We need a mobile manipulator: a self-driving base with a collaborative arm on it, to load machines and move parts between them. The buyers are mid-size machining plants that run it themselves and pay for every repair. We'll build 100 a year, arm included, so that spares come from one place. Parts and assembly should stay under €45,000 a machine.

The arm carries 20 kg, gripper included, with a reach of 1750 mm, and serves tables from 700 to 1300 mm high. Customers already own grippers, so the tool face is ISO 9409-1-80-6-M8 with an eight-pole M8 socket. The whole thing has to pass a 1050 mm gate, turn round in a 1.7 m bay and weigh no more than 500 kg, because of the lifts. It should drive at 1 m/s or better on level concrete, over cable covers 5 mm high. It works wherever it stops, so nothing gets fixed to the floor, and it mustn't tip or creep while the arm works at full reach. Four hours of mixed work between charges would do.

People walk around it all day. It has to satisfy ISO 10218 and ISO 3691-4, with an emergency stop in reach from every side. Keep everything under 60 V, as plant fitters aren't high-voltage people. If it dies in front of a machine with a flat battery, two people must be able to push it away. Two fitters with hand tools should change a battery, a drive wheel, a safety sensor or an arm joint on the spot, within an hour.

## Design

**What the brief asks of the structure**

At full stretch the payload puts 20 × 9.81 × 1.75 = 343 N m on the shoulder. The arm's own weight adds about 307, so I design for 650 N m there, 270 at the elbow and 51 at the first wrist axis. The same 650 N m tries to tip the vehicle.

**Standing still without anchors**

1. *Drive wheels at mid-length.* The vehicle turns about its centre and sweeps a circle of 1.53 m. Drive wheels at one end, 530 mm from the middle, would sweep about 2.5 m.

2. *Unsprung castors, sprung drive wheels.* Sprung castors would ride better, but 10 mm of give across the 630 mm support moves a tool at 1750 mm by 28 mm. So four castors are bolted solid and the drive wheels follow the floor on rockers, ±12 mm.

3. *Locked castors instead of jacks.* Jacks would be four lifting drives for the customer to repair. The two drive wheels alone resist turning with 2 × 850 N × 0.373 m × 0.6 = 380 N m, about half the base joint's peak of 738. So springs lock each castor's wheel and swivel at rest, and a solenoid frees them for travel.

4. *Rocker pivots low and 340 mm behind the wheels.* A forward stop then presses the tyres down. Each spring gives 7 N/mm × 67 mm = 469 N; over the 510/340 lever that is 703 N at the tyre, and the drive's weight brings it to about 850.

**Getting the arm to the work**

5. *Arm at the rear of the deck.* From there it reaches 1562 mm past the rear bumper; from the middle it would be 1097. The deck is at 780 mm and the shoulder axis at 1016, in the middle of the table heights.

6. *A braced tower under the arm.* Four posts of 40 × 40 × 3 tube carry a 22 mm steel plate. The foot's six M10 screws, on a 210 circle, pass the 15 mm aluminium deck into it. The worst one sees 4 × 650 / (6 × 0.21) = 2.1 kN. Welding warps a frame, so arm plate and deck pads carry 3 mm of stock and are faced in one holding.

**Six joints that a fitter can change**

7. *One cartridge in three sizes.* Motors built straight into the castings would save some parts, but a repair would then mean rebuilding a joint on the shop floor. A cartridge goes into its housing from the output end and is held by twelve screws. There are two large, one medium and three small.

8. *Strain wave gears with hollow shafts.* A geared motor beside the axis would push the cables outside, where ±360° of travel would snag them.

| | Load at full stretch | Motor, at 75% efficiency | Reducer rated / reducer mean / controller's peak | Brake |
|---|---|---|---|---|
| Shoulder | 650 | 7.5 × 120 → 675 | 382 / 586 / 738 | 1080 |
| Elbow | 270 | 3.8 × 100 → 285 | 178 / 281 / 433 | 500 |
| Wrist 1 | 51 | 0.9 × 100 → 67 | 52 / 64 / 107 | 100 |

All in N m. At 100:1 the shoulder motor would give only 562, so the large size is 120:1. A crossed roller bearing takes each joint's tilting load.

9. *V clamps between links.* Bolted flanges would need a ring of screws outside the 180 mm joint. Two wedge halves with two screws draw the lips together, and six dowels carry the torque. One dowel is out of step, so links fit one way only.

10. *Spun tubes and sand castings.* Bending puts about 8 MPa on the upper tube at its bored root seat, so strength doesn't decide its 4 mm wall. Spinning needs only a mandrel. The housings are A356 with walls of 4.5 to 6.5 mm; at 100 sets a year, die-casting tools for six shapes would load the price too much.

**Power, safety and cables**

11. *A 51.2 V, 80 Ah lithium iron phosphate pack,* low and forward, against the arm's weight at the rear. It holds 4.1 kWh. A separate 48 V supply with its own cells frees castors and wheel brakes while a button at the rear is held.

12. *Two 270° scanners at opposite corners,* looking out through the slot between base and cabinet. There are seven stop buttons and a bumper all round. Stops, scanners, bumper and door contacts go to a safety controller in two channels. At a stop button the motors slow the arm first; a fixed delay later two contactors in series drop, whatever the arm does.

13. *The arm's lead runs inside.* Two power cores and a signal pair pass each joint's wire tube, with a slack loop at every drive board. The cores are 6 mm² up to the elbow and 2.5 mm² beyond. Each has its own round plug, so they pass the bore one after another.

**How it is made**

- Chassis, frame and brackets: S235, laser cut, bent or sawn, then welded or screwed on. Threads are drilled in jigs.
- Skins, skirts and doors: 1.5 mm DC01, cut, rolled or folded, powder coated. Large sheets have their edges brushed in the flat.
- Base top cover: vacuum-formed ABS. Control recess and antenna box: printed PA12, which needs no tool.
- Shafts, output flanges and gear cases: turned steel, with ground bearing or pilot seats on shafts and gear cases.
- Clamps and motor cases: turned 7075. Foot, end rings and tool flange: turned 6061.
- Joint caps: moulded PC-ABS, with hooks that let go when pinched.
- Bought: reducers, motors, bearings, brakes, encoders, gearmotors, castors, battery, controllers, scanners, buttons.

**Assembly and service**

1. Weld the chassis; fit rockers, drives, castors, electrics and top cover.
2. Bolt on the welded cabinet with eight M10. Lower the battery through its floor, then fit controller, deck and doors.
3. Fit the scanners, the two skirt halves and the bumper.
4. Bolt down the foot and clamp the arm together outward, plugging each lead first.

The 38 kg battery lifts out by two handles through the right door, which also opens by key without power. A wheel slides off and drops through its well with the vehicle jacked up. The skirts meet at two opposite corners, so each draws off diagonally with the cabinet in place. That opens the way to scanners, motors and springs.

**Check against the brief**

The model below still lacks three changes: the lower scanners, a weaker base brake and a delay on the castors' release. Release waits for them, for the open sums and for the tests that set the arm's limits.

- 20 kg at 1750 mm: met for part of a work cycle only. At full stretch the shoulder's 650 N m is over its reducer's mean limit of 586. A load centred 100 mm off the tool face also takes wrist 1 over its rating, so payload must fall with longer grippers. Question to the buyer: do any jobs hold 20 kg out there for most of a cycle, or need long grippers? That would take larger reducers, and for long grippers stronger motors too. The shoulder and elbow motors pass by only 4 and 6% on an assumed efficiency, which has to be measured.
- Tables 700 to 1300 mm: met. With the tool down at 1300, the first wrist axis still gets 1.53 m out.
- Tool face and socket: met, six M8 on an 80 mm circle and an eight-pole M8 socket.
- 1050 mm gate: met, 936 over the bumper. 1.7 m bay: met, 1.53 with the arm folded over the deck. Both must be checked again once the scanners stand out at the corners.
- 500 kg: met, 420 estimated.
- 1 m/s: met, 1.2 (690°/s on a 200 mm wheel).
- 5 mm cable covers: to be tested.
- No tipping: met sideways with the arm held still, not shown rearward, to be tested with it moving. Rearward, the arm's 650 and the drive wheels' 2 × 850 × 0.495 = 842 N m ask that the centre of mass, with arm and load counted at the base axis, lie less than 149 mm behind the middle; that must be worked out. Sideways, 440 × 9.81 × 0.315 = 1360 N m holds against 650 from the arm and about 535 from the sprung drive wheels. Peak torque or a brake stop at full speed and reach may lift one side's castors for a moment. So the controller limits torque and speed by reach, and a stop slows the arm by its motors before brakes and contactors drop: the shoulder brake's 1080 N m and those 535 beat 1360 at almost any speed. A power cut drops the brakes at once, so how slow the arm must be for that has to be tested. That test sets the speed limits, and cycle time suffers.
- No creeping: to be tested. I estimate a needed floor friction of 0.26 at the base joint's rated torque and 0.48 at its peak, so at full reach the controller keeps that joint to its rated 382 N m, in a motor stop too. A brake stop at full speed and reach can make the vehicle slip a little. With the motor stops above, it takes a power cut, a motor stop that fails, or the release button pressed while the arm works, which frees the castors too; this target may be missed there, and that has to be tested. The base brake's 1080 N m would ask a friction of about 0.7, over the 0.6 I count on, so that joint, which bears no weight, needs a weaker one. The delay must keep the castors locked until the arm stands.
- Four hours: to be tested; the pack allows a mean of 1 kW.
- ISO 10218 and ISO 3691-4: missed for now, and the rest to be tested. The scanners look out above 275 mm, over the 200 mm test body for a person lying down. They must sit lower and stand out at their corners, since inside the skirts the castors leave no room and the control panel would block the view. Their brackets, a guard against knocks, and the way that skirts and bumper pass them have to be worked out.
- Stop in reach from every side: met. Each side has one at 690 mm or higher. On the right the base's button is 146 mm above the floor and a standing person must stoop for it, so a second deck button sits at that edge. The cabinet's I/O module is full, so it takes a free safe input of the base's right one.
- Under 60 V: met by the pack, 16 × 3.65 = 58.4 V at full charge; not shown in braking, where the arm controller's chopper must cut in below 60.
- Pushing it away with a flat battery: to be tested.
- One-hour repairs: to be tested.
- €45,000: not costed; parts and assembly hours must be priced before release. Shared cartridges, sand castings, spun tubes, sheet metal and standard electrics serve it.

design.py (build123d, millimetres) builds the pieces and their assembly, and ends with product, the parts list, where each made piece names the folder of its shop programs. Part 1 of 5:

FILE: design.py
"""Mobile manipulator: a self-driving base, a controller cabinet and a six-axis collaborative arm (20 kg, 1750 mm)."""

from collections import Counter, defaultdict
from dataclasses import dataclass
from math import cos, degrees, radians, sin, sqrt, tan
from types import SimpleNamespace as Sizes

from build123d import *


def polar(r, angle):
    return r * cos(radians(angle)), r * sin(radians(angle))


def bolt_circle(d, count, start=0):
    return [polar(d / 2, start + k * 360 / count) for k in range(count)]


def grid(dx, dy, x=0, y=0):
    return [(x + a * dx / 2, y + b * dy / 2) for a in (-1, 1) for b in (-1, 1)]


# ---------------------------------------------------------------- standards and fits
PITCH = {3: 0.5, 4: 0.7, 5: 0.8, 6: 1, 8: 1.25, 10: 1.5}  # ISO 261 coarse
TAP_DRILL = {3: 2.5, 4: 3.3, 5: 4.2, 6: 5, 8: 6.8, 10: 8.5}
CLEAR = {3: 3.4, 4: 4.5, 5: 5.5, 6: 6.6, 8: 9, 10: 11}  # ISO 273 medium
HEAD = {3: 5.5, 4: 7, 5: 8.5, 6: 10, 8: 13, 10: 16}  # ISO 4762
COUNTERBORE = {3: 6, 4: 8, 5: 9.5, 6: 11, 8: 15, 10: 17.5}
SLIP = 0.04  # play of a turned pilot or a bonded seat, on diameter
WIDE_SLIP = 0.12  # play of a pilot in a milled bore
SNUG = 0.01  # play of the pilots that centre a reducer, and of a bearing's loose ring (H6, g6), on diameter
PRESS = 0.006  # a thin bearing's tight seat lies this much past its size (k5, M6), on diameter
LEAD_IN = 0.5
EDGE_BREAK = 0.3  # of cut edges that a hand meets; the large sheets are brushed to it in the flat
# Screws in metal go in with medium thread locker; those of the arm are class 12.9

# ---------------------------------------------------------------- the arm's skeleton
ARM_Y = 465  # J1, behind the middle of the vehicle
SHOULDER_HEIGHT, SHOULDER_OFFSET = 236.3, 263
UPPER_ARM, ELBOW_OFFSET, FOREARM = 862, 222, 728.7
WRIST_1, WRIST_2, WRIST_3 = 160, 159.3, 154.3
POSE = (0.5, 20, 114, -44, 0, 0)  # J1 to J6, from the arm standing straight up
TRAVEL = 360  # each way, on every axis; the controller keeps the wrist off the shoulder and the arm off the deck

# V clamps between the links, under the flat rings
BAND = 8  # from a mating plane to the shoulder on each side of it
CLAMP_W, CLAMP_GAP, FLAT_RING_T = 15, 4, 1.5
LIP_T, LIP_ANGLE, PILOT_L, FLAT_RING_GRIP = 3.9, 15, 3, 0.5
DOWEL_ANGLES, DOWEL_PLAY = (15, 75, 135, 195, 255, 345), 0.05  # six dowels bear the peak torque; one is out of step, so the links fit one way only

# The three joint sizes. rated is the reducer's torque for its life at 2000 rpm, mean its limit over a work cycle, peak the controller's limit.
# Stretched out with 20 kg, the arm asks 650, 270 and 51 N m. At 75 % efficiency the motors give 675, 285 and 67 for good; the brakes hold 1080, 500 and 100.
LARGE = Sizes(
    name="Large", r=90, wall=6.5, screw=6, ratio=120, rated=382, mean=586, peak=738, speed=120,
    lip_r=72.5, neck_r=68.5, pilot_d=104, dowel=6, clamp_screw=6, clamp_screw_l=20, clamp_screw_r=81.5, clamp_seat=7, clamp_pocket=11, clamp_relief=1,
    race_bore=108, race_split=136, race_d=170, race_w=20, inner_pcd=120, outer_pcd=156, inner_l=16, outer_l=30, race_grams=1850,
    gear=40, spline_d=135, spline_w=17, spline_pcd=120, spline_l=40, cup_l=34, boss_d=64, boss_bore=32, boss_pcd=50, boss_t=8.5, boss_screw=10, boss_l=20, gear_grams=1700,
    boss_z=11.5, case_d=140, case_flange=5, land=22, front_wall=16, shield_t=10,
    stator_d=130, stack=36, winding=6.5, gap_d=92, rotor_bore=74, motor_nm=7.5, motor_grams=2350,
    shaft_d=40, shaft_bore=29, hub_d=37, flat=1.5, ball_d=52, ball_w=7, seal_w=7, clip_t=1.75, groove_d=35, tube_d=26, tube_bore=22, tube_bearing=(25, 32, 4), v_ring=(4, 6),
    brake_d=88, brake_h=27, brake_pcd=76, brake_l=30, brake_sink=3, brake_nm=9, brake_grams=900, ring_d=52)
MEDIUM = Sizes(
    name="Medium", r=75, wall=5.5, screw=5, ratio=100, rated=178, mean=281, peak=433, speed=150,
    lip_r=59, neck_r=55, pilot_d=84, dowel=5, clamp_screw=6, clamp_screw_l=20, clamp_screw_r=66.5, clamp_seat=7, clamp_pocket=11, clamp_relief=1,
    race_bore=88, race_split=111, race_d=140, race_w=16, inner_pcd=98, outer_pcd=128, inner_l=12, outer_l=25, race_grams=1050,
    gear=32, spline_d=110, spline_w=14, spline_pcd=100, spline_l=35, cup_l=28, boss_d=52, boss_bore=26, boss_pcd=40, boss_t=7, boss_screw=8, boss_l=20, gear_grams=890,
    boss_z=11, case_d=114, case_flange=5, land=19, front_wall=16, shield_t=10,
    stator_d=106, stack=27, winding=5.5, gap_d=78, rotor_bore=62, motor_nm=3.8, motor_grams=1150,
    shaft_d=30, shaft_bore=21, hub_d=28, flat=1, ball_d=42, ball_w=7, seal_w=7, clip_t=1.5, groove_d=26.6, tube_d=19, tube_bore=15, tube_bearing=(17, 23, 4), v_ring=(3, 4.5),
    brake_d=88, brake_h=17, brake_pcd=76, brake_l=20, brake_sink=3, brake_nm=5, brake_grams=580, ring_d=52)
SMALL = Sizes(
    name="Small", r=50, wall=4.5, screw=3, ratio=100, rated=52, mean=64, peak=107, speed=210,
    lip_r=37.5, neck_r=34.5, pilot_d=52, dowel=3, clamp_screw=5, clamp_screw_l=14, clamp_screw_r=43, clamp_seat=5.5, clamp_pocket=9, clamp_relief=0.5,
    race_bore=54, race_split=72, race_d=92, race_w=12, inner_pcd=61, outer_pcd=84, inner_l=12, outer_l=20, race_grams=380,
    gear=20, spline_d=70, spline_w=7.5, spline_pcd=62, spline_l=20, cup_l=21.5, boss_d=32, boss_bore=16, boss_pcd=24, boss_t=4.5, boss_screw=5, boss_l=12, gear_grams=280,
    boss_z=10, case_d=76, case_flange=4, land=14, front_wall=10, shield_t=8.5,
    stator_d=70, stack=12, winding=4.5, gap_d=50, rotor_bore=40, motor_nm=0.9, motor_grams=250,
    shaft_d=20, shaft_bore=13, hub_d=18, flat=0.7, ball_d=27, ball_w=4, seal_w=4, clip_t=1.2, groove_d=17, tube_d=11, tube_bore=8, tube_bearing=(10, 15, 3), v_ring=(3, 4.5),
    brake_d=56, brake_h=11, brake_pcd=48, brake_l=16, brake_sink=0, brake_nm=1, brake_grams=140, ring_d=28)
JOINT_SIZES = (LARGE, MEDIUM, SMALL)
RING_SCREWS, BOSS_SCREWS = 12, 8
RACE_Z, RACE_STEP = 8.5, 0.5  # the inner ring's seat; the outer ring stands back from it
RACE_RIM_T, RACE_RIM_L, BRAKE_PILOT_L = 1.5, 3, 1  # the gear case's rim is centred on the outer ring, and the brake in the end shield
AIR_GAP, WINDING_RIM, MAGNET_OVER = 0.6, 2, 2
SHIELD_RIM, SHIELD_SCREW_Z, SLEEVE_L = 1.5, 2.7, 12
SHIM_T, END_PLAY = 0.5, 0.05  # the rotor stands between two solid shoulders, which take the reducer's thrust both ways
SQUEEZE, V_RING_GRIP = 0.2, 0.45  # the V-ring is drawn into what it presses
ENCODER_W, STANDOFF, BOARD_T, POST_HOLE = 2.5, 8, 1.6, 3.2
POST_ANGLE, BUS_ANGLE, MOTOR_LEAD_ANGLE, SLACK_ANGLE, THERMISTOR_ANGLE, BRAKE_LEAD_ANGLE = 0, 40, 90, -10, 160, 270  # round the board, from the neck's side
READER_ANGLES = (210, 30)  # one reader for each safety channel; their mean cancels the rings' run-out

for j in JOINT_SIZES:  # stations along a cartridge, from its mating plane into the housing
    j.case_z = RACE_Z + RACE_STEP + j.race_w
    j.seat_z, j.seat_d = j.case_z + j.case_flange, j.race_d + WIDE_SLIP
    j.race_pilot_d, j.brake_pilot_d, j.rotor_bearing = j.race_d - 2 * RACE_RIM_T, j.brake_pcd - 10, (j.shaft_d, j.ball_d, j.ball_w)
    j.spline_z = j.boss_z + j.cup_l
    j.motor_z = j.spline_z + j.spline_w
    j.room_z = j.motor_z + j.front_wall
    j.stack_z = j.room_z + 1 + j.winding
    j.shield_z = j.stack_z + j.stack + j.winding + 1
    j.brake_z = j.shield_z + j.shield_t
    j.post_z = j.brake_z + j.brake_h
    j.motor_ring_z, j.output_ring_z = j.post_z + 1, j.post_z + 4.5
    j.board_z = j.post_z + STANDOFF

# A lead from joint to joint is two loose, finely stranded cores and a twisted pair, which wind round each other as the joint turns.
# Each ends in a keyed round plug of its own; the plugs pass a wire tube one after the other
MAIN_LEAD = Sizes(name="Large", amps=60, core=4.5, plug=7, pitch=7.5, leg=3, socket=(23, 9, 12))  # 6 mm2
WRIST_LEAD = Sizes(name="Small", amps=35, core=2.6, plug=4.5, pitch=5, leg=2.2, socket=(15, 6, 6))  # 2.5 mm2
PAIR_D, PAIR_PLUG, CORE_COLOURS = 1.8, 3.5, ("red rubber", "black rubber", "white rubber")

# Drive boards, with the places and sizes (along the rim, across, high) of their sockets. amps is the board's peak current
BIG_BOARD = dict(d=108, hole=24, post_pcd=76, bus_r=43, lead_r=48, brake_r=50.8, reader_r=29.5, phase=Sizes(name="Large", amps=50, core=4.5, plug=6, pitch=9, leg=2.6, socket=(25, 7.5, 10)))
BOARDS = {"Large": Sizes(name="Large", amps=45, feed=MAIN_LEAD, onward=MAIN_LEAD, **BIG_BOARD),
          "Medium": Sizes(name="Medium", amps=35, feed=MAIN_LEAD, onward=WRIST_LEAD, **BIG_BOARD),
          "Small": Sizes(name="Small", amps=12, feed=WRIST_LEAD, onward=WRIST_LEAD, d=70, hole=12, post_pcd=48, bus_r=27, lead_r=30.5, brake_r=31.8, reader_r=17.5,
                         phase=Sizes(name="Small", amps=15, core=PAIR_D, plug=PAIR_PLUG, pitch=5.4, leg=1.4, socket=(15, 5, 7)))}
PAIR_SOCKET, READER, WRIST_FUSE_AMPS = (6, 5, 6), (10, 6, 7.5), 25
PAIR_LEGS, READER_LEGS = (0.8, 2, 1.8), (0.6, 6, 1.5)  # hole, number and pitch

# As a cartridge of J1 to J3 goes home, its board's bridge meets a soft pad on a ledge that is cast in the housing, which takes its heat to the wall.
# A wrist's bridge loses 1 W and needs none
HEAT_PAD, HEAT_PAD_Y, HEAT_GAP = (30, 34, 3.5), 35, 3
LEDGE_END = HEAT_PAD[0] / 2 - 2  # on the neck's side the pad overhangs the ledge, so that no bare metal stands over the DC link or the fuse
LEDGE_TIP, LEDGE_ROOT, LEDGE_STOCK, LEDGE_DRAFT, LEDGE_FACE_D = 7, 19, 1.5, 1, 110  # its thickness at both ends; it is faced from the mouth

# Housings: mouth and neck are the mating planes' distances from the point where the two axes cross; ledge is from and to along the neck's axis
BASE_HOUSING = Sizes(j=LARGE, mouth=155.5, neck=107.5, top=64, ledge=(-15, LEDGE_END))
SHOULDER_HOUSING = Sizes(j=LARGE, mouth=SHOULDER_OFFSET - BASE_HOUSING.neck, neck=125, outer=106, inner=22, cap=54, window=(134, 116), ledge=BASE_HOUSING.ledge)
ELBOW_BEND = dict(j=MEDIUM, neck=97, outer=80, inner=13, cap=39, window=(124, 108))
ELBOW_HOUSING = Sizes(mouth=122, ledge=(-7, LEDGE_END), **ELBOW_BEND)
COUNTERPART = Sizes(mouth=ELBOW_OFFSET - ELBOW_HOUSING.mouth, **ELBOW_BEND)
WRIST_HOUSING = Sizes(j=SMALL, mouth=82, neck=WRIST_1 - 82, outer=56, inner=12, cap=26, window=(81, 72))
TOOL_HOUSING = Sizes(j=SMALL, mouth=90, neck=WRIST_2 - WRIST_HOUSING.mouth, top=36)
TOP_SLOPE = 19  # the slanted tops of J1 and J6
CAP_T, CAP_DRAFT, CAP_PLAY, HOOK_W, HOOK_T, HOOK_BARB = 3, 1, 0.25, 8, 1.1, 0.5
CAP_LAND = 0.6  # a cap's rim ends this thick
GASKET_T, GASKET_FITTED = 1, 0.7  # between a cap's rim and its seat
WINDOW_DEPTH, CATCH_DEPTH, CATCH_CUT, CATCH_LUG_W, CATCH_DISC = 13, 9, 1.2, 20, (50, 3)  # a hook's catch is a milled notch in a cast lug

# Tubes: radius, distance from the joint's axis, and the radius that blends the corner
SPIGOT_L, SPIGOT_T, BOND_LINE, TUBE_PIN, TUBE_PIN_L = 20, 3.5, 0.1, 5, 10  # an end ring is bonded in, and clocked by a flush pin on the arm's far side
SEAT_CUT, SEAT_L = 0.75, SPIGOT_L + 0.5  # a ring's seat is bored this far into the spun wall, after the quench
TUBE_PIN_HOLE = 5.4  # the pin is tight in the ring, and bedded in epoxy in the tube
COLLAR = 1.5  # the tube's end stops on the ring's collar
TUBE_END = BAND + COLLAR
UPPER_TUBE = Sizes(wall=4, pin_side=1, line=[(90, SHOULDER_HOUSING.neck + TUBE_END), (90, 156, 16), (75, 212, 300), (75, UPPER_ARM - ELBOW_HOUSING.neck - TUBE_END)])
FOREARM_TUBE = Sizes(wall=3, pin_side=-1, line=[(75, COUNTERPART.neck + TUBE_END), (75, 130, 20), (62, 208, 400), (50, 618, 200), (50, FOREARM - WRIST_HOUSING.neck - TUBE_END)])

FOOT_D, FOOT_PCD, FOOT_RIM, FOOT_SEAT = 245, 210, 20, 9.5
FOOT_H = SHOULDER_HEIGHT - BASE_HOUSING.mouth
FOOT_POCKET_R, FOOT_POCKET_AT = 21, 116
FOOT_HOLLOW_D, FOOT_DOWEL_DEPTH = 170, 11

TOOL_L = WRIST_3 - TOOL_HOUSING.mouth  # from the last clamp to the tool face
TOOL_PCD, TOOL_RECESS_D, TOOL_RECESS = 80, 50, 6  # ISO 9409-1-80-6-M8
TOOL_FLOOR, TOOL_BORE = 12, 68
TOOL_SOCKET_Z, TOOL_SOCKET_FACE, TOOL_SOCKET_POCKET = 18, 44, (26, 16)
TOOL_SOCKET = Sizes(flange_d=13, flange_t=3, thread=10, pitch=0.75, tail=12)  # front-mount shell; its tail ends in the sensor's bay
TOOL_PLUG = Sizes(thread=8, pitch=1, depth=7, insert_d=5.4)  # M8 connector, IEC 61076-2-104
SENSOR_D, SENSOR_PCD, SENSOR_TOP_PCD, SENSOR_NECK, SENSOR_WEB = 66, 57, 40, 14, 5
SENSOR_SEAT, SENSOR_SPIGOT, SENSOR_WELL, SENSOR_DOWEL = 13, (30, 3), (26, 16), 5  # a pilot and two dowels locate each face of the sensor, one way only
O_RING, O_RING_GROOVE, O_RING_Z = (64, 2), (64.7, 2.8), -11.2  # in the sensor's neck
SENSOR_H = TOOL_L - SENSOR_NECK - TOOL_FLOOR

# ---------------------------------------------------------------- the vehicle's outside
WIDTH, LENGTH, CORNER, DECK_EDGE = 900, 1270, 80, 1
SKIRT_Z, COVER_Z, COVER_TOP, CABINET_Z, DECK_Z, DECK_TOP = 35, 258, 275, 315, 765, 780
SKIN_T, COVER_T, COVER_SEAM, COVER_LAND, COVER_R = 1.5, 3, 0.5, 1.5, 12  # the chamfered top of the base is a formed cover on sheet skirts
REAR_SEAM_X, SKIN_SEAM_Y = -255, -510  # the cabinet's sheets meet at the rear and on the right
# The skirts meet in the rear left and the front right corner. Each wraps half a turn, so it draws straight off with cabinet and top cover in place
SEAM_ANGLE, SEAM_GAP, SEAM_STRAP_H, SEAM_STRAP_RUN, SEAM_SCREW_AT = 150, 0.5, 18, 36, 24
CORNER_SCREW_AT = (361, -540)  # on the top cover
BUMPER_H, BUMPER_OUT = 17, 18
BUMPER_LEAD = (130, 48)  # y and z of its lead's hole in the left skirt
LIGHT_Z, LIGHT_H, LIGHT_RUN, LIGHT_T = 215, 20, 26, 8  # a corner light runs on past each end of the corner's arc
EYE_X, EYE_Y, EYE_Z, EYE_SIZE, EYE_DEPTH = 298, 485, 232, (48, 25), 22  # the oval proximity sensors
RECESS_W, RECESS_Z, RECESS_H, RECESS_DEPTH, RECESS_TILT, RECESS_T = 316, 79, 144, 10, 9, 4
RECESS_FLANGE, STUD_IN, STUD_PITCH, STUD_L, STUD_HOLE = (20, 9), 12, 60, 12, 7  # six studs behind the skirt take a blow on the panel's stop
SCREEN_AT, SCREEN_BEZEL, SCREEN_GLASS = (0, 70), (184, 130, 6), (142, 80)  # on the panel: across, and up from its lower edge
SCREEN_LAMPS = [(-80, -2 - 13 * k) for k in range(3)]  # the status lamps' windows in the bezel
SCREEN_BODY, SCREEN_SCREWS = (160, 106, 30), (172, 118)
KNOB_AT, PANEL_STOP_AT, START_AT, SOCKETS_AT = (-124, 104), (-124, 36), (124, 25), [(124, 110), (124, 66)]
PANEL_HOLE, BARREL_L = 22.3, 42  # IEC 60947-5-1
CUP_D, CUP_FLOOR_D, CUP_DEPTH, CUP_T = 72, 50, 16, 2.5
CABINET_STOP_Z, FRONT_STOP_X, SIDE_STOP_Y, BASE_STOP_Y, BASE_STOP_Z = 691, 299, -501, (323, 260), 146
RELEASE_AT = (240, 640)  # the brake release, on the cabinet's back
DECK_STOP_AT, RIGHT_STOP_AT, TOWER_AT, DECK_BOX_AT, DECK_BOX = (-385, 545), (385, 0), (368, 482), (-224, 466), (96, 76, 40)
TOWER_D, TOWER_LOW_D, TOWER_FLAT, TOWER_FOOT, TOWER_TIER, TOWER_CAP, TOWER_CORE = 46, 50, 3, 20, 20, 6, 30
STOP_TRAVEL, DECK_SEAT_T, DECK_BOX_SCREWS, INSERT_D, INSERT_L = 4, 5, 76, 5.6, 8
DOOR_Y, DOOR_Z, DOOR_W, DOOR_H, DOOR_GAP = 32, 539.5, 979, 384, 2.5  # the opening; the right one is like the left
VENT_Y, VENT_Z, VENT_PITCH, VENTS, VENT = 413, 613, 9.4, 10, (90, 4)
SCANNER_AT, SCANNER_W, SCANNER_Z, SCANNER_H, SCANNER_HEAD = (-377, -562), 62, 227, 50, (44, 35)

# ---------------------------------------------------------------- chassis and running gear
FLOOR_Z, FLOOR_T, WEB_T, TOP_FRAME_T, TOP_FRAME_W = 36, 8, 6, 10, 40
FLOOR_TOP, WEB_TOP, COVER_SEAT = FLOOR_Z + FLOOR_T, CABINET_Z - TOP_FRAME_T, COVER_TOP - COVER_T
WEB_X, WEB_Y, WEB_LAP_Z = 243, 401, 170  # outer faces of the long and the cross webs, and where their slots meet
HATCH = (2 * (WEB_X - TOP_FRAME_W), 2 * (WEB_Y - TOP_FRAME_W), 6)  # battery, fuses and electrics are reached from the cabinet through it, and their heat rises
WHEEL_D, WHEEL_W, WHEEL_X, WHEEL_WELL, WHEEL_SHAFT_L = 200, 50, 348, (312, 106), 45  # with the vehicle jacked up, a wheel slides off behind the skirt and drops out through its well
AXLE_Z = WHEEL_D / 2
# The rockers are hinged low and far behind their wheels, so that braking presses the tyres down
ROCKER_X, ROCKER_T, ROCKER_SWING, PIVOT_Y, PIVOT_Z, TAIL_Y, TAIL_TOP = 324, 12, 2, 340, 76, -200, 120
PIVOT_D, BOSS_D, BOSS_L, BUSH_D, BUSH_L, BUSH_FLANGE, LUG_T = 20, 36, 80, 23, 15, 1.5, 8  # wrapped flanged bushes, ISO 3547
LUG_GAP = BOSS_L + 2 * BUSH_FLANGE + 0.6
MOTOR_D, MOTOR_L, MOTOR_PCD, MOTOR_FLANGE, MOTOR_SHAFT = 90, 250, 108, 8, 22
# Springs of 7 N/mm and the drives' weight put 850 N on each wheel. At a friction of 0.6 a tyre passes 45 N m at the least and 59 in a forward stop,
# and the castors stay down with the arm stretched out. The wheel drive keeps within these.
SPRING_Y, SPRING_WIRE, SPRING_D, SPRING_COILS, SPRING_FREE, SPRING_FITTED = -170, 5, 50, 10, 162, 95
SEAT_T, SEAT_SPIGOT, BRACKET_T, BRACKET_W = 8, 38.3, 8, 110
BRACKET_Z = TAIL_TOP + 2 * SEAT_T + SPRING_FITTED
BRACKET_SCREWS = grid(84, 30, 0, -62)  # along the web, and down from the bracket's shelf
CASTOR_X, CASTOR_Y, CASTOR_H, CASTOR_D, CASTOR_TRAIL, CASTOR_HOLES, CASTOR_PAD_T = 350, 530, 128, 100, 35, (60, 80), 10
# Springs lock each castor's wheel and swivel, and a solenoid on its kingpin frees both. So the parked vehicle grips with its whole weight, on six tyres:
# with the loaded arm stretched out, J1's rated torque asks a friction of 0.26 and its peak 0.48, and its brake stops it from full speed in 12 to 15 degrees.
# The safety controller frees wheels and castors only with the arm over the deck.
CASTOR_SOLENOID = (40, 30)
SCANNER_SCREWS, LIGHT_SHEET = grid(30, 44), 3
SHELF_W, SHELF_T, SHELF_LEG, SHELF_SCREWS, SHELF_REACH = 66, 4, 30, [(-20, -21), (20, -21)], -SCANNER_AT[0] - WEB_X  # a scanner's bracket hangs on the long web
SCANNER_DROP = SCANNER_Z + SCANNER_H + SCANNER_HEAD[1] - COVER_Z + 2  # let down this far, a scanner passes under the top cover's rim
BATTERY, BATTERY_Y, STRAP_FOOT = (250, 270, 290), -196, 26  # the pack lifts out between the cabinet's rails, and through a door
PAD_T, PAD_FITTED = 6, 4
STRAP_W, STRAP_SPAN, STRAP_H = 80, BATTERY[1] + 0.4, BATTERY[2] + LIGHT_SHEET + PAD_FITTED
SKIRT_SCREW_X, SKIRT_SCREW_Y = (-300, -100, 100, 300), (-480, -170, 170, 480)
COVER_SCREW_X, COVER_SCREW_Y, COVER_TAB = 315, 470, 24
SKIRT_GAP, SKIRT_TOP_SCREW_Z, STIFFENER_Z = 0.2, 240, 256  # the webs' ends back the skirts, and bonded angles span between them
STIFFENER, STIFFENER_L = (35, 20, 3), {"Side stiffener": 2 * (WEB_Y - WEB_T) - 6, "End stiffener": 2 * (WEB_X - WEB_T) - 6}
STIFFENER_MITRE = {"Side stiffener": SEAM_ANGLE - 90, "End stiffener": 180 - SEAM_ANGLE}  # their ends pass the webs as a skirt is drawn off
CHARGE_Z, CHARGE_SCREWS, CHARGE_CONTACT, CHARGE_CONTACTS = 130, grid(140, 50), (110, 16, 5), {"Minus contact": (0, -15, 10), "Plus contact": (0, 15, 10)}

# ---------------------------------------------------------------- cabinet frame and doors
TUBE, TUBE_WALL, TUBE_R = 40, 3, 4
POST_X, FRONT_Y, REAR_Y, RAIL_X, TOWER_Y, BRACE_L, BRACE_ANGLE = 330, -525, 585, 150, 335, 360, 60
RAIL_Y, RAIL_L = (FRONT_Y + REAR_Y) / 2, REAR_Y - FRONT_Y - TUBE
# The deck lies on the arm plate and on eight pads only. After welding, these are milled to one plane, and all the deck's holes are drilled through one template
DECK_PAD, DECK_PAD_T, WELD_STOCK, DECK_SCREW_HOLE = 22, 5, 3, 7
DECK_GAP = 2  # the skins end this far under the deck, clear of the cutter
FRAME_Z, FRAME_TOP, ARM_PLATE_T = CABINET_Z + LIGHT_SHEET, DECK_Z - DECK_PAD_T - LIGHT_SHEET, 22
ARM_PLATE_Z = DECK_Z - ARM_PLATE_T
TUBE_L = {"Corner post": FRAME_TOP - FRAME_Z, "Cross tube": 2 * POST_X - TUBE, "Side rail": RAIL_L, "Floor rail": RAIL_L,
          "Front tower post": ARM_PLATE_Z - FRAME_Z - TUBE, "Rear tower post": ARM_PLATE_Z - FRAME_Z - 2 * TUBE}
RAIL_BOLT_Y = WEB_Y - TOP_FRAME_W / 2
RAIL_BOLTS, FLOOR_BOLTS = grid(2 * RAIL_X, 2 * RAIL_BOLT_Y), grid(2 * WEB_X - TOP_FRAME_W, 300)
DECK_SCREWS = grid(770, 500) + grid(500, 1232)
GROMMET_D = 50
# A door's frame runs inward from the skin, along it, and up
DOOR_FLANGE, DOOR_MITRE, DOOR_SWING, DOOR_POST = 38, 17, 90, (WIDTH / 2 - POST_X - TUBE / 2, 541, 569)  # lugs and latch plates reach to this face of a corner post
HINGE_AT, HINGE_ARM_T, HINGE_PIN, HINGE_STOP_R, HINGE_STOP_ANGLE = (12, DOOR_W / 2 + 22), 12, 8, 38, 55
HINGE_Z = DOOR_H / 2 - DOOR_GAP - SKIN_T - HINGE_ARM_T  # the arms' inner faces; the upper one lies on its lug
# A spring shoots each lock's bolt through a keeper, and a solenoid draws it; a sprung plunger then pushes the door ajar
LOCK, LOCK_AT, BOLT_X, BOLT_D, BOLT_TRAVEL, BOLT_COLLAR_Z, KEEPER, KEEPER_Z = (52, 32, 44), (36, -DOOR_W / 2 + 24), 24, 8, 11, 20, (36, 22), 6
# Without power, a turn of the key draws the bolt. The right door has a hole for the key, and isolator and fuses lie behind it
PLUNGER_Z, CYLINDER_Z, CYLINDER_X, CYLINDER_D, CYLINDER_L, KEY_HOLE = 16.5, 33, 2.5, 13, 13, 16
CYLINDER = (CYLINDER_X, LOCK_AT[1], CYLINDER_Z)
FAN_HOLES, FAN_IN, FAN_T, FAN_PLATE_T, GUARD_T = grid(71.5, 71.5), DOOR_FLANGE + 6, 25, 4, 6
FAN_Z = VENT_Z + VENT_PITCH * (VENTS - 1) / 2

# Bought electrics: the case, its plugs in a row on top, and the rows of holes in its two ears
EAR, EAR_T, PLUG_H = 12, 3, 8
UNITS = {
    "Wheel drive": Sizes(size=(180, 90, 45), plugs=5, screw=5, rows=(0,), fins=True, grams=1200, sold="two-axis servo drive 48 V, 2 x 25 A, 60 A peak, safe torque off, brake outputs with release input"),
    "Contactor": Sizes(size=(50, 50, 65), plugs=3, screw=5, rows=(0,), fins=False, grams=430, sold="DC contactor 150 A, 24 V coil, with precharge resistor"),
    "Charge relay": Sizes(size=(70, 50, 65), plugs=4, screw=5, rows=(0,), fins=False, grams=400, sold="DC contactor 60 A, 24 V coil, with 50 A fuse, and a tap with 16 A fuse on its live side"),
    "Main fuse": Sizes(size=(60, 30, 35), plugs=3, screw=5, rows=(0,), fins=False, grams=150, sold="fuse holder 80 V with 125 A and 10 A fuses"),
    "Converter": Sizes(size=(60, 70, 40), plugs=4, screw=5, rows=(0,), fins=True, grams=400, sold="DC-DC converter 48 V to 24 V, 240 W"),
    "Power block": Sizes(size=(110, 34, 40), plugs=6, screw=5, rows=(0,), fins=False, grams=300, sold="two-pole distribution block 160 A with 63 A, 50 A and 5 A fuses"),
    "Release supply": Sizes(size=(170, 60, 110), plugs=2, screw=5, rows=(0,), fins=False, grams=1700, sold="DC uninterruptible supply 48 V 3 A, with 2 Ah cells, protection board, thermistor and fuse"),
    "Brake relay": Sizes(size=(135, 50, 60), plugs=9, screw=5, rows=(0,), fins=False, grams=250, sold="relay module 60 V 6 A, 24 V coil, guided contacts, with diode terminals"),
    "Computer": Sizes(size=(130, 100, 60), plugs=7, screw=5, rows=(0,), fins=True, grams=1300, sold="fanless computer 24 V 35 W, four Ethernet ports"),
    "Safety controller": Sizes(size=(110, 100, 70), plugs=12, screw=5, rows=(0,), fins=False, grams=600, sold="safety controller 24 V, two channels"),
    "IO module": Sizes(size=(120, 36, 60), plugs=11, screw=3, rows=(0,), fins=False, grams=280, sold="fail-safe bus I/O module 24 V"),
    "Network switch": Sizes(size=(110, 60, 35), plugs=4, screw=3, rows=(0,), fins=False, grams=350, sold="Ethernet switch with wireless client, 24 V"),
    "Arm controller": Sizes(size=(451, 168, 150), plugs=6, screw=3, rows=(-60, 0, 60), fins=True, grams=5000, sold="built-in arm controller for a 48 V battery, 2500 W, with brake chopper, 24 V 60 W logic supply and 48 V recovery input"),
}
BASE_UNITS = [("Wheel drive", 0, 115, 0), ("Contactor", -152, 95, 0), ("Contactor", -152, 160, 0), ("Main fuse", 152, 85, 0), ("Converter", 152, 155, 0), ("Power block", 0, 195, 0),
              ("Computer", -77, 290, 0), ("Safety controller", 80, 290, 0), ("IO module", -178, 288, 90), ("IO module", 178, 288, 90), ("Charge relay", 0, 19, 90),
              ("Release supply", -168, -190, 90), ("Brake relay", 168, -190, 90)]  # x, y, turn
CABINET_UNITS = [("IO module", 270, 290, 90), ("Network switch", -280, 290, 90)]
CONTROLLER = ("Arm controller", -322, -40, 90)  # behind the left door, clear of the battery's way


# ================================================================ sketch and hole helpers
UP = (Align.CENTER, Align.CENTER, Align.MIN)
DOWN = (Align.CENTER, Align.CENTER, Align.MAX)


class Bevel(float):
    """As the third value of a corner it is a chamfer; a plain number there is a radius."""


EDGE = Bevel(LEAD_IN)


def outline(*corners):
    """A flat face through corners (x, y), (x, y, radius) or (x, y, Bevel)."""
    points, runs = [Vector(*c[:2]) for c in corners], []
    for k, (corner, p) in enumerate(zip(corners, points)):
        back, on = (points[k - 1] - p).normalized(), (points[(k + 1) % len(points)] - p).normalized()
        size = corner[2] if len(corner) > 2 else 0
        if isinstance(size, Bevel):
            runs.append([p + back * size, p + on * size])
        elif size:
            half = radians(back.get_angle(on)) / 2
            runs.append([p + back * (size / tan(half)), p + (back + on).normalized() * (size / sin(half) - size), p + on * (size / tan(half))])
        else:
            runs.append([p])
    edges = []
    for run, after in zip(runs, runs[1:] + runs[:1]):
        if len(run) > 1:
            edges.append(Edge.make_line(*run) if len(run) == 2 else Edge.make_three_point_arc(*run))
        if (after[0] - run[-1]).length > 1e-6:
            edges.append(Edge.make_line(run[-1], after[0]))
    face = Face(Wire(edges))
    return face if face.normal_at().Z > 0 else -face


def beside(line, t):
    """The corners of a line that runs t to the left of an open line of corners."""
    points, out = [Vector(*c[:2]) for c in line], []
    ways = [(b - a).normalized() for a, b in zip(points, points[1:])]
    for corner, p, a, b in zip(line, points, ways[:1] + ways, ways + ways[-1:]):
        q = p + Vector(-(a + b).Y, (a + b).X) * (t / (1 + a.dot(b)))
        out.append((q.X, q.Y, corner[2] - (t if a.cross(b).Z > 0 else -t)) if len(corner) > 2 else (q.X, q.Y))
    return out


def strip(line, t):
    """The section of a sheet t thick that lies to the left of the line."""
    return outline(*line, *beside(line, t)[::-1])


def frame(origin, x, z):
    return Location(Plane(origin, x, z))


@dataclass
class Holes:
    """Like holes that start at points and run along a way. A tapped hole's d is its thread's; thread is how deep that goes, and fine its pitch if that isn't the coarse one."""

    points: list
    way: tuple
    d: float
    depth: float
    blind: bool = False
    thread: float = 0
    counterbore: tuple = ()
    countersink: float = 0
    reamed: bool = False
    fine: float = 0


def at_z(points, z):
    return [(x, y, z) for x, y in points]


def tapped(points, way, m, depth, blind=False):
    return Holes(points, way, m, depth + 3 * PITCH[m] * blind, blind, thread=depth)


def sunk(points, way, m, depth, head=None):
    """Clearance holes for cap screws whose heads lie under the face."""
    return Holes(points, way, CLEAR[m], depth, counterbore=(COUNTERBORE[m], head or m + 0.5))


def drill(*groups):
    """Cuts the holes from the part that is being built. A blind hole ends in the drill's point."""
    for h in groups:
        r = h.d / 2
        side = [(r, 0)]
        if h.counterbore:
            side = [(h.counterbore[0] / 2, 0), (h.counterbore[0] / 2, h.counterbore[1]), (r, h.counterbore[1])]
        if h.countersink:
            side = [(h.countersink / 2, 0), (r, h.countersink / 2 - r)]
        if h.thread and h.blind:
            side += [(r, h.thread), (r := TAP_DRILL[h.d] / 2, h.thread)]
        cutter = Solid.revolve(Plane.XZ * outline((0, 0), *side, (r, h.depth), (0, h.depth + h.blind * r * tan(radians(20)))), 360, Axis.Z)
        add([cutter.moved(Location(Plane(p, z_dir=h.way))) for p in h.points], mode=Mode.SUBTRACT)


def turn(section, mode=Mode.ADD, place=Location()):
    """Revolves a section (radius, height) about z, into the part that is being built."""
    add(Solid.revolve(Plane.XZ * section, 360, Axis.Z).moved(place), mode=mode)


def ring(bore, d, z0, z1, edge=0):
    """The section of a plain ring."""
    bevel = Bevel(edge) if edge else 0
    return outline((bore / 2, z0, bevel), (d / 2, z0, bevel), (d / 2, z1, bevel), (bore / 2, z1, bevel))


def block(size, at=(0, 0, 0), r=0, mode=Mode.ADD):
    """A block that stands on a point, with its upright edges rounded, into the part that is being built."""
    x, y = size[0] / 2, size[1] / 2
    extrude(Pos(*at) * outline((-x, -y, r), (x, -y, r), (x, y, r), (-x, y, r)), size[2], dir=(0, 0, 1), mode=mode)


def cut_edges(sheet, t):
    """The edges that the laser leaves on both faces of a sheet t thick, but for the round holes that screws, buttons and cups fill."""
    walls = [face for face in sheet.faces() if face.area > 0.6 * t * sum(edge.length for edge in face.edges())]
    uses = Counter(edge for face in walls for edge in face.edges())
    return [edge for edge, count in uses.items() if count == 1 and not (edge.is_closed and edge.radius < CUP_D)]


X, Y, Z = (1, 0, 0), (0, 1, 0), (0, 0, 1)
NX, NY, NZ = (-1, 0, 0), (0, -1, 0), (0, 0, -1)


# ================================================================ arm: clamps
def lip_root(j):
    return LIP_T + (j.lip_r - j.neck_r) * tan(radians(LIP_ANGLE))


def male_lip(j):
    """Pilot and wedge lip above a mating plane at z = 0, from the pilot's end outward."""
    pilot = (j.pilot_d - WIDE_SLIP) / 2
    return [(pilot, -PILOT_L, EDGE), (pilot, 0), (j.lip_r, 0), (j.lip_r, LIP_T), (j.neck_r, lip_root(j))]


def female_lip(j, z=0):
    """Neck, wedge lip and pilot bore below a mating plane at z, from the shoulder inward."""
    return [(j.neck_r, z - BAND), (j.neck_r, z - lip_root(j)), (j.lip_r, z - LIP_T), (j.lip_r, z), (j.pilot_d / 2, z, EDGE)]


def dowel_places(j):
    return [polar(j.inner_pcd / 2, angle) for angle in DOWEL_ANGLES]


def dowel_holes(j, way, z=0):
    """The dowels are tight in the female side, and slip into the male side."""
    return Holes(at_z(dowel_places(j), z), way, j.dowel + DOWEL_PLAY * (way == Z), 6, blind=True, reamed=True)


def clamp_section(j):
    bore, root, slope = j.neck_r + 0.7, j.lip_r + j.clamp_relief, tan(radians(LIP_ANGLE))
    half = [(root, LIP_T - j.clamp_relief * slope), (bore, LIP_T + (j.lip_r - bore) * slope), (bore, CLAMP_W / 2), (j.r - FLAT_RING_T, CLAMP_W / 2, EDGE)]
    return outline(*half, *[(c[0], -c[1], *c[2:]) for c in half[::-1]])


def clamp_holes(j):
    m, y = j.clamp_screw, CLAMP_GAP / 2
    return [Holes([(j.clamp_screw_r, y, 0)], Y, CLEAR[m], j.clamp_seat - y), tapped([(-j.clamp_screw_r, y, 0)], Y, m, j.clamp_screw_l - j.clamp_seat + 1, blind=True)]


def make_clamp_half(j):
    """Both halves are alike: the screw's head lies in a pocket at one end, and the other end is tapped."""
    with BuildPart() as half:
        turn(clamp_section(j))
        split(bisect_by=Plane((0, CLAMP_GAP / 2, 0), z_dir=Y))
        with BuildSketch(Plane((j.clamp_screw_r + 10, j.clamp_seat, 0), X, Y)):
            SlotCenterToCenter(20, j.clamp_pocket)
        extrude(amount=j.r, mode=Mode.SUBTRACT)
        drill(*clamp_holes(j))
    return half.part


def make_flat_ring(j):
    with BuildPart() as band:
        turn(ring(2 * (j.r - FLAT_RING_T - FLAT_RING_GRIP), 2 * j.r, -CLAMP_W / 2, CLAMP_W / 2))
    return band.part


# ================================================================ arm: housings and caps
# A housing's axes cross at its origin. The cartridge goes in from -z, and the neck points to +x.
def bend_body(r, outer, inner, barrel, branch):
    """Two barrels that flow into each other round a right angle; the blend's radius runs from inner in the crook to outer on the back."""
    weights, faces = (1, sqrt(0.5), 1), []
    square = [(1, 0), (1, 1), (0, 1), (-1, 1), (-1, 0), (-1, -1), (0, -1), (1, -1), (1, 0)]

    def rail(out, side):
        o, y, blend = r * out, r * side, (outer + inner + out * (outer - inner)) / 2
        return [(-o, y, -barrel), (-o, y, o - blend), (-o, y, o), (blend - o, y, o), (branch, y, o)]

    for k in range(0, 8, 2):
        rails = [rail(*p) for p in square[k:k + 3]]
        for first, along in ((0, (1, 1)), (1, weights), (3, (1, 1))):
            faces.append(Face.make_bezier_surface([p[first:first + len(along)] for p in rails], [[u * v for v in along] for u in weights]))
    edges = Shell(faces).edges()
    ends = [Face(Wire(edges.group_by(Axis.Z)[0])), Face(Wire(edges.group_by(Axis.X)[-1]))]
    return Solid(Shell(faces + ends))


def top_plane(h, under=0):
    return Plane(Pos(0, 0, h.top) * Rot(0, -TOP_SLOPE, 0)).offset(-under)


def tee_body(h, wall, barrel, branch):
    """An upright barrel with a slanted top, and a branch blended into its side; with a wall, the room inside it."""
    r, shoulder = h.j.r - wall, h.neck - BAND
    waist = 0.04 * h.j.r  # the branch narrows by this much toward the barrel's axis
    with BuildPart() as tee:
        with Locations((0, 0, -barrel)):
            Cylinder(r, barrel + 2 * r, align=UP, rotation=(0, 0, 180))
        revolve(Plane.XZ * outline((0, 0), (0, waist - r), (2 * shoulder, -waist - r), (2 * shoulder, 0)), Axis.X)
        fillet(tee.edges().filter_by(GeomType.BSPLINE), 8.5 + wall)
        split(bisect_by=Plane.YZ.offset(branch), keep=Keep.BOTTOM)
        split(bisect_by=top_plane(h, wall), keep=Keep.BOTTOM)
        fillet(tee.faces().filter_by(top_plane(h))[0].edges(), 3 if wall else h.j.r / 18)
    return tee.part


def outside(h, stock=0):
    """A housing's skin between its two shoulders."""
    ends = h.mouth - BAND + stock, h.neck - BAND + stock
    return tee_body(h, 0, *ends) if hasattr(h, "top") else bend_body(h.j.r, h.outer, h.inner, *ends)


def room_floor(h):
    return (BAND + h.j.wall if h is COUNTERPART else h.j.seat_z + h.j.land) - h.mouth


def ledge_z(h):
    return h.j.board_z + BOARD_T + HEAT_GAP - h.mouth


def ledge(h):
    """The bridge's heat sink, as cast: it grows out of the wall, and stays under the window."""
    (x0, x1), z, tip, root = h.ledge, ledge_z(h), HEAT_PAD_Y - HEAT_PAD[1] / 2, h.j.r
    low = z - LEDGE_STOCK
    with BuildPart() as sink:
        extrude(Plane.YZ.offset(x0) * outline((tip, low), (root, low - (root - tip) * tan(radians(LEDGE_DRAFT))), (root, z + LEDGE_ROOT), (tip, z + LEDGE_TIP, 3)), x1 - x0, dir=X)
        if hasattr(h, "cap"):
            split(bisect_by=cap_plane(h).offset(-WINDOW_DEPTH - 0.5), keep=Keep.BOTTOM)
    return sink.part


def room(h):
    """The cored room, from the land that the cartridge is screwed to, to the wall behind the neck."""
    wall = h.j.wall
    whole = tee_body(h, wall, h.mouth, h.neck) if hasattr(h, "top") else bend_body(h.j.r - wall, h.outer - wall, h.inner + wall, h.mouth, h.neck)
    sinks = [ledge(h)] if hasattr(h, "ledge") else []
    with BuildPart() as cored:
        add(whole)
        split(bisect_by=Plane.XY.offset(room_floor(h)))
        split(bisect_by=Plane.YZ.offset(h.neck - BAND - wall), keep=Keep.BOTTOM)
        fillet(cored.faces().filter_by(Plane.XY).edges() + cored.faces().filter_by(Plane.YZ).edges(), 2)
        if hasattr(h, "cap"):  # the lugs of the cap's catches, with stock toward the window
            with Locations(cap_plane(h)), GridLocations(0, h.window[1] + CATCH_LUG_W - 4, 1, 2):
                Box(CATCH_LUG_W, CATCH_LUG_W, 2 * CATCH_DEPTH + 4, mode=Mode.SUBTRACT)
        for sink in sinks:
            add(sink, mode=Mode.SUBTRACT)
            fillet(cored.edges(Select.NEW), 2)
    return cored.part


def neck_frame(h):
    return frame((h.neck, 0, 0), Z, X)


def mouth_frame(h):
    """Like the neck's frame, its z points out of the housing."""
    return frame((0, 0, -h.mouth), X, NZ)


def cap_plane(h):
    return Plane(Vector(-1, 0, 1).normalized() * h.cap, (1, 0, 1), (-1, 0, 1))


def catch_centres(h):
    return [(0, side * ((h.window[1] - CATCH_DISC[0]) / 2 + CATCH_CUT)) for side in (-1, 1)]


def land_holes(h):
    j = h.j
    return tapped(at_z(bolt_circle(j.outer_pcd, RING_SCREWS, 15), j.seat_z - h.mouth), Z, j.screw, 2 * j.screw + 2.5, blind=True)


def make_housing(h):
    """A joint's housing, or the elbow's counterpart, which has a second neck in place of the cartridge's seat."""
    j, skin, cored = h.j, outside(h), room(h)
    with BuildPart() as housing:
        add(skin)
        add(cored, mode=Mode.SUBTRACT)
        for place in (neck_frame(h), mouth_frame(h)):  # the shoulders beside the flat rings are broken
            turn(outline((j.r - EDGE_BREAK - 1, 1 - BAND), (j.r + 1, -BAND - EDGE_BREAK - 1), (j.r + 1, 1 - BAND)), Mode.SUBTRACT, place)
        for place in [neck_frame(h)] + [mouth_frame(h)] * (h is COUNTERPART):
            turn(ring(0, j.pilot_d, -BAND - j.wall - 1, 0), Mode.SUBTRACT, place)
            turn(outline(*female_lip(j), (j.pilot_d / 2, -BAND)), place=place)
            with Locations(place):
                drill(dowel_holes(j, NZ))
        if h is not COUNTERPART:
            seat, bore, end = j.seat_d / 2, j.case_d / 2 + 1, j.seat_z + j.land + 1
            turn(outline((0, BAND), (seat + LEAD_IN, BAND), (seat, BAND + LEAD_IN), (seat, j.seat_z), (bore, j.seat_z), (bore, end), (0, end)), Mode.SUBTRACT, Pos(0, 0, -h.mouth))
            drill(land_holes(h))
        if hasattr(h, "ledge"):
            turn(ring(0, LEDGE_FACE_D, ledge_z(h) - HEAT_GAP, ledge_z(h)), Mode.SUBTRACT)
        if hasattr(h, "cap"):  # the plugs are reached through this window
            split(bisect_by=cap_plane(h).offset(-GASKET_FITTED), keep=Keep.BOTTOM)
            with BuildSketch(cap_plane(h)):
                SlotOverall(*h.window)
            extrude(amount=-WINDOW_DEPTH, mode=Mode.SUBTRACT)
            with Locations(cap_plane(h)), Locations(*at_z(catch_centres(h), -CATCH_DEPTH)):
                Cylinder(CATCH_DISC[0] / 2, CATCH_DISC[1], align=DOWN, mode=Mode.SUBTRACT)
    return housing.part


def cap_dome(h, wall=0):
    """The back of a bend, or the room that far inside it, standing on the cap's seat."""
    bend = bend_body(h.j.r - wall, h.outer - wall, h.inner + wall, h.mouth, h.neck)
    return (cap_plane(h).location.inverse() * bend).split(Plane.XY)


def cap_skin(h):
    """The dome, with a land in place of the feather edge round its foot."""
    dome = cap_dome(h)
    with BuildPart() as skin:
        add(dome)
        split(bisect_by=Plane.XY.offset(CAP_LAND))
        extrude(skin.faces().filter_by(Plane.XY)[0], CAP_LAND, dir=NZ)
    return skin.part


def prong(reach, t, depth, *barb):
    """A drafted leg under the cap, with its outer face at y = reach and a foot that runs out into the wall."""
    lean, top = tan(radians(CAP_DRAFT)), 20
    with BuildPart() as leg:
        extrude(Plane.YZ * outline((reach - t, -depth), *barb, (reach, 0), (reach + top, 0), (reach - t - (top + depth) * lean, top)), HOOK_W, both=True)
        wide = HOOK_W / 2 + (top + depth) * lean
        extrude(Plane.XZ * outline((-HOOK_W / 2, -depth), (HOOK_W / 2, -depth), (wide, top), (-wide, top)), reach + top, both=True, mode=Mode.INTERSECT)
    return leg.part

def make_cap(h):
    """Blue cover on the back of a bend. Two tabs locate it in the window and two hooks hold it on its gasket; they let go when its flanks are pinched."""
    skin, hollow, deep = cap_skin(h), cap_dome(h, CAP_T), CATCH_DEPTH + HOOK_BARB
    x, y = (size / 2 - CAP_PLAY for size in h.window)
    tip = y + CAP_PLAY + HOOK_BARB
    hook = prong(y, HOOK_T, deep + 2.5, (y - 0.1, -deep - 2.5), (tip, -deep - 0.5), (tip, -CATCH_DEPTH), (y, -CATCH_DEPTH))
    tab = Rot(0, 0, 90) * prong(x - CAP_PLAY, CAP_T / 2, 2, (x - CAP_PLAY - 0.1, -2))
    within = cap_dome(h, CAP_T / 2) + Cylinder(h.j.r, h.j.r, align=DOWN)
    legs = [leg & within for leg in (hook, tab)]
    with BuildPart() as cap:
        add(skin)
        add(hollow, mode=Mode.SUBTRACT)
        with PolarLocations(0, 2):
            add(legs)
    return cap.part


def make_cap_gasket(h):
    """Closed-cell EPDM foam, stuck under the cap's rim; it covers the seat round the window"""
    seat = cap_dome(h).faces().filter_by(Plane.XY)[0]
    with BuildPart() as gasket:
        extrude(seat, GASKET_T, dir=NZ)
        with BuildSketch():
            SlotOverall(*h.window)
        extrude(amount=-GASKET_T, mode=Mode.SUBTRACT)
    return gasket.part


# ================================================================ arm: foot, tubes and tool flange
def foot_section():
    j, r = LARGE, FOOT_D / 2
    return outline((FOOT_HOLLOW_D / 2, 0), (r, 0, Bevel(1)), (r, FOOT_RIM, Bevel(3)), (r - 6, FOOT_RIM), (101, 44, 120), (j.r, FOOT_H - BAND, Bevel(EDGE_BREAK)), *female_lip(j, FOOT_H),
                   (j.pilot_d / 2, FOOT_H - 20), (FOOT_HOLLOW_D / 2, FOOT_H - 32, 10))


FOOT_BOLTS, FOOT_POCKETS = (bolt_circle(d, 6, 30) for d in (FOOT_PCD, 2 * FOOT_POCKET_AT))
FOOT_DOWELS = bolt_circle(FOOT_PCD, 2)


def foot_holes():
    return [sunk(at_z(FOOT_BOLTS, FOOT_RIM), NZ, 10, FOOT_RIM, FOOT_RIM - FOOT_SEAT), dowel_holes(LARGE, NZ, FOOT_H), Holes(at_z(FOOT_DOWELS[:1], 0), Z, 8, FOOT_DOWEL_DEPTH, blind=True, reamed=True)]


def foot_slot():
    """The second dowel of the deck only clocks the foot."""
    return Pos(*FOOT_DOWELS[1]) * SlotCenterToCenter(2, 8 + SLIP)


def make_foot():
    slot = foot_slot()
    with BuildPart() as foot:
        turn(foot_section())
        with Locations(*at_z(FOOT_POCKETS, FOOT_RIM)):
            Cylinder(FOOT_POCKET_R, FOOT_H, align=UP, mode=Mode.SUBTRACT)
        drill(*foot_holes())
        extrude(slot, FOOT_DOWEL_DEPTH, dir=Z, mode=Mode.SUBTRACT)
    return foot.part


def tube_holes(tube):
    (root, start), (tip, end) = tube.line[0], tube.line[-1]
    return [Holes([p], NX, TUBE_PIN_HOLE, tube.wall + 0.5) for p in ((root, 0, start + SPIGOT_L / 2), (tip, 0, end - SPIGOT_L / 2))]


def tube_seat(r, tube):
    """The radius of the bored seat at a tube's end of radius r."""
    return r - tube.wall + SEAT_CUT


def make_tube(tube):
    with BuildPart() as shell:
        turn(strip(tube.line, tube.wall))
        for (r, z), way in ((tube.line[0], 1), (tube.line[-1], -1)):
            seat, floor = tube_seat(r, tube), z + way * SEAT_L
            turn(outline((0, z), (seat + LEAD_IN, z), (seat, z + way * LEAD_IN), (seat, floor), (0, floor)), Mode.SUBTRACT)
        drill(*tube_holes(tube))
    return shell.part


def end_ring_section(j, tube):
    spigot, end = tube_seat(j.r, tube) - BOND_LINE, TUBE_END + SPIGOT_L
    return outline(*male_lip(j), (j.neck_r, BAND), (j.r, BAND), (j.r, TUBE_END), (spigot, TUBE_END), (spigot, end, Bevel(1)), (spigot - SPIGOT_T, end), (spigot - SPIGOT_T, BAND + j.wall, 2),
                   (j.pilot_d / 2 - 4, BAND + j.wall, EDGE), (j.pilot_d / 2 - 4, -PILOT_L, EDGE))


def end_ring_pin_hole(j, tube):
    side = tube.pin_side
    return Holes([(side * (tube_seat(j.r, tube) - BOND_LINE), 0, TUBE_END + SPIGOT_L / 2)], (-side, 0, 0), TUBE_PIN, SPIGOT_T + 0.5, reamed=True)


def make_end_ring(j, tube):
    """Bonded with epoxy into a tube's end, it carries the clamp's lip"""
    with BuildPart() as end:
        turn(end_ring_section(j, tube))
        drill(dowel_holes(j, Z), end_ring_pin_hole(j, tube))
    return end.part


FLANGE_DOWELS, NECK_DOWELS = [polar(SENSOR_PCD / 2, angle) for angle in (60, 180)], [polar(SENSOR_TOP_PCD / 2, angle) for angle in (90, 210)]


def sensor_neck_section():
    j, bore, r, root, half = SMALL, SENSOR_SPIGOT[0] / 2, TOOL_BORE / 2 - 0.5, O_RING_GROOVE[0] / 2, O_RING_GROOVE[1] / 2
    return outline((bore, -SENSOR_NECK, EDGE), (r, -SENSOR_NECK, EDGE), (r, O_RING_Z - half), (root, O_RING_Z - half), (root, O_RING_Z + half), (r, O_RING_Z + half), (r, -BAND), *female_lip(j),
                   (j.pilot_d / 2, SENSOR_WEB - SENSOR_NECK), (bore, SENSOR_WEB - SENSOR_NECK))


def sensor_neck_holes():
    web = SENSOR_WEB - SENSOR_NECK
    return [dowel_holes(SMALL, NZ), Holes(at_z(bolt_circle(SENSOR_TOP_PCD, 6), web), NZ, CLEAR[5], SENSOR_WEB), Holes(at_z(NECK_DOWELS, web), NZ, SENSOR_DOWEL, SENSOR_WEB, reamed=True)]


def make_o_ring():
    """It shuts the gap round the sensor's neck, and is too soft to bear any of the tool's load"""
    with BuildPart() as seal:
        Torus((O_RING_GROOVE[0] + TOOL_BORE) / 4, O_RING[1] / 2)
    return seal.part


def make_sensor_neck():
    with BuildPart() as neck:
        turn(sensor_neck_section())
        drill(*sensor_neck_holes())
    return neck.part


def tool_flange_section():
    r, top, step = SMALL.r, TOOL_L - BAND - 0.5, TOOL_FLOOR + SENSOR_SEAT
    return outline((0, TOOL_RECESS), (TOOL_RECESS_D / 2, TOOL_RECESS), (TOOL_RECESS_D / 2, 0, EDGE), (r, 0, Bevel(1)), (r, top, EDGE), (TOOL_BORE / 2, top, EDGE),
                   (TOOL_BORE / 2, step + 2), (SENSOR_D / 2, step), (SENSOR_D / 2, TOOL_FLOOR), (0, TOOL_FLOOR))


def tool_flange_holes():
    wall = TOOL_SOCKET_FACE - SENSOR_D / 2 + 0.5
    return [tapped(at_z(bolt_circle(TOOL_PCD, 6, 30), 0), Z, 8, 14, blind=True), Holes([(-TOOL_PCD / 2, 0, 0)], Z, 8, 9, blind=True, reamed=True),
            tapped(at_z(bolt_circle(SENSOR_PCD, 6, 30), TOOL_FLOOR), NZ, 4, 8, blind=True), Holes(at_z(FLANGE_DOWELS, TOOL_FLOOR), NZ, SENSOR_DOWEL, 6, blind=True, reamed=True),
            Holes([(TOOL_SOCKET_FACE, 0, TOOL_SOCKET_Z)], NX, TOOL_SOCKET.thread, wall, thread=wall, fine=TOOL_SOCKET.pitch)]


def make_tool_flange():
    """The tool face, ISO 9409-1-80-6-M8, lies on z = 0. The cup hangs on the force sensor alone."""
    with BuildPart() as flange:
        turn(tool_flange_section())
        with BuildSketch(Plane((TOOL_SOCKET_FACE, 0, TOOL_SOCKET_Z), Y, X)):
            RectangleRounded(*TOOL_SOCKET_POCKET, 5)
        extrude(amount=10, mode=Mode.SUBTRACT)
        drill(*tool_flange_holes())
    return flange.part


def force_sensor_holes():
    return [sunk(at_z(bolt_circle(SENSOR_PCD, 6, 30), SENSOR_H), NZ, 4, SENSOR_H, SENSOR_H - 9.5), tapped(at_z(bolt_circle(SENSOR_TOP_PCD, 6), SENSOR_H), NZ, 5, 9, blind=True),
            Holes(at_z(FLANGE_DOWELS, 0), Z, SENSOR_DOWEL + DOWEL_PLAY, 6), Holes(at_z(NECK_DOWELS, SENSOR_H), NZ, SENSOR_DOWEL + DOWEL_PLAY, 6)]


def make_force_sensor():
    """The lead from J6 plugs into the floor of its well."""
    r, spigot, well, top, floor = SENSOR_D / 2 - SNUG, SENSOR_SPIGOT[0] / 2 - SNUG, SENSOR_WELL[0] / 2, SENSOR_H + SENSOR_SPIGOT[1], SENSOR_H - SENSOR_WELL[1]
    with BuildPart() as sensor:
        turn(outline((0, 0), (r, 0, EDGE), (r, SENSOR_H, EDGE), (spigot, SENSOR_H), (spigot, top, EDGE), (well, top), (well, floor), (0, floor)))
        block((24, 14, 12), (SENSOR_D / 2, 0, 0), mode=Mode.SUBTRACT)  # bay of the tool socket's lead
        drill(*force_sensor_holes())
    return sensor.part


def make_tool_socket():
    """Its flange seats on z = 0. The tool's plug screws in round the insert."""
    shell, flange, top = TOOL_SOCKET.thread / 2, TOOL_SOCKET.flange_d / 2, TOOL_SOCKET.flange_t
    with BuildPart() as socket:
        turn(outline((0, -TOOL_SOCKET.tail), (shell, -TOOL_SOCKET.tail, EDGE), (shell, 0), (flange, 0), (flange, top, EDGE), (0, top)))
        turn(ring(TOOL_PLUG.insert_d, TOOL_PLUG.thread, top - TOOL_PLUG.depth, top), Mode.SUBTRACT)
    return socket.part
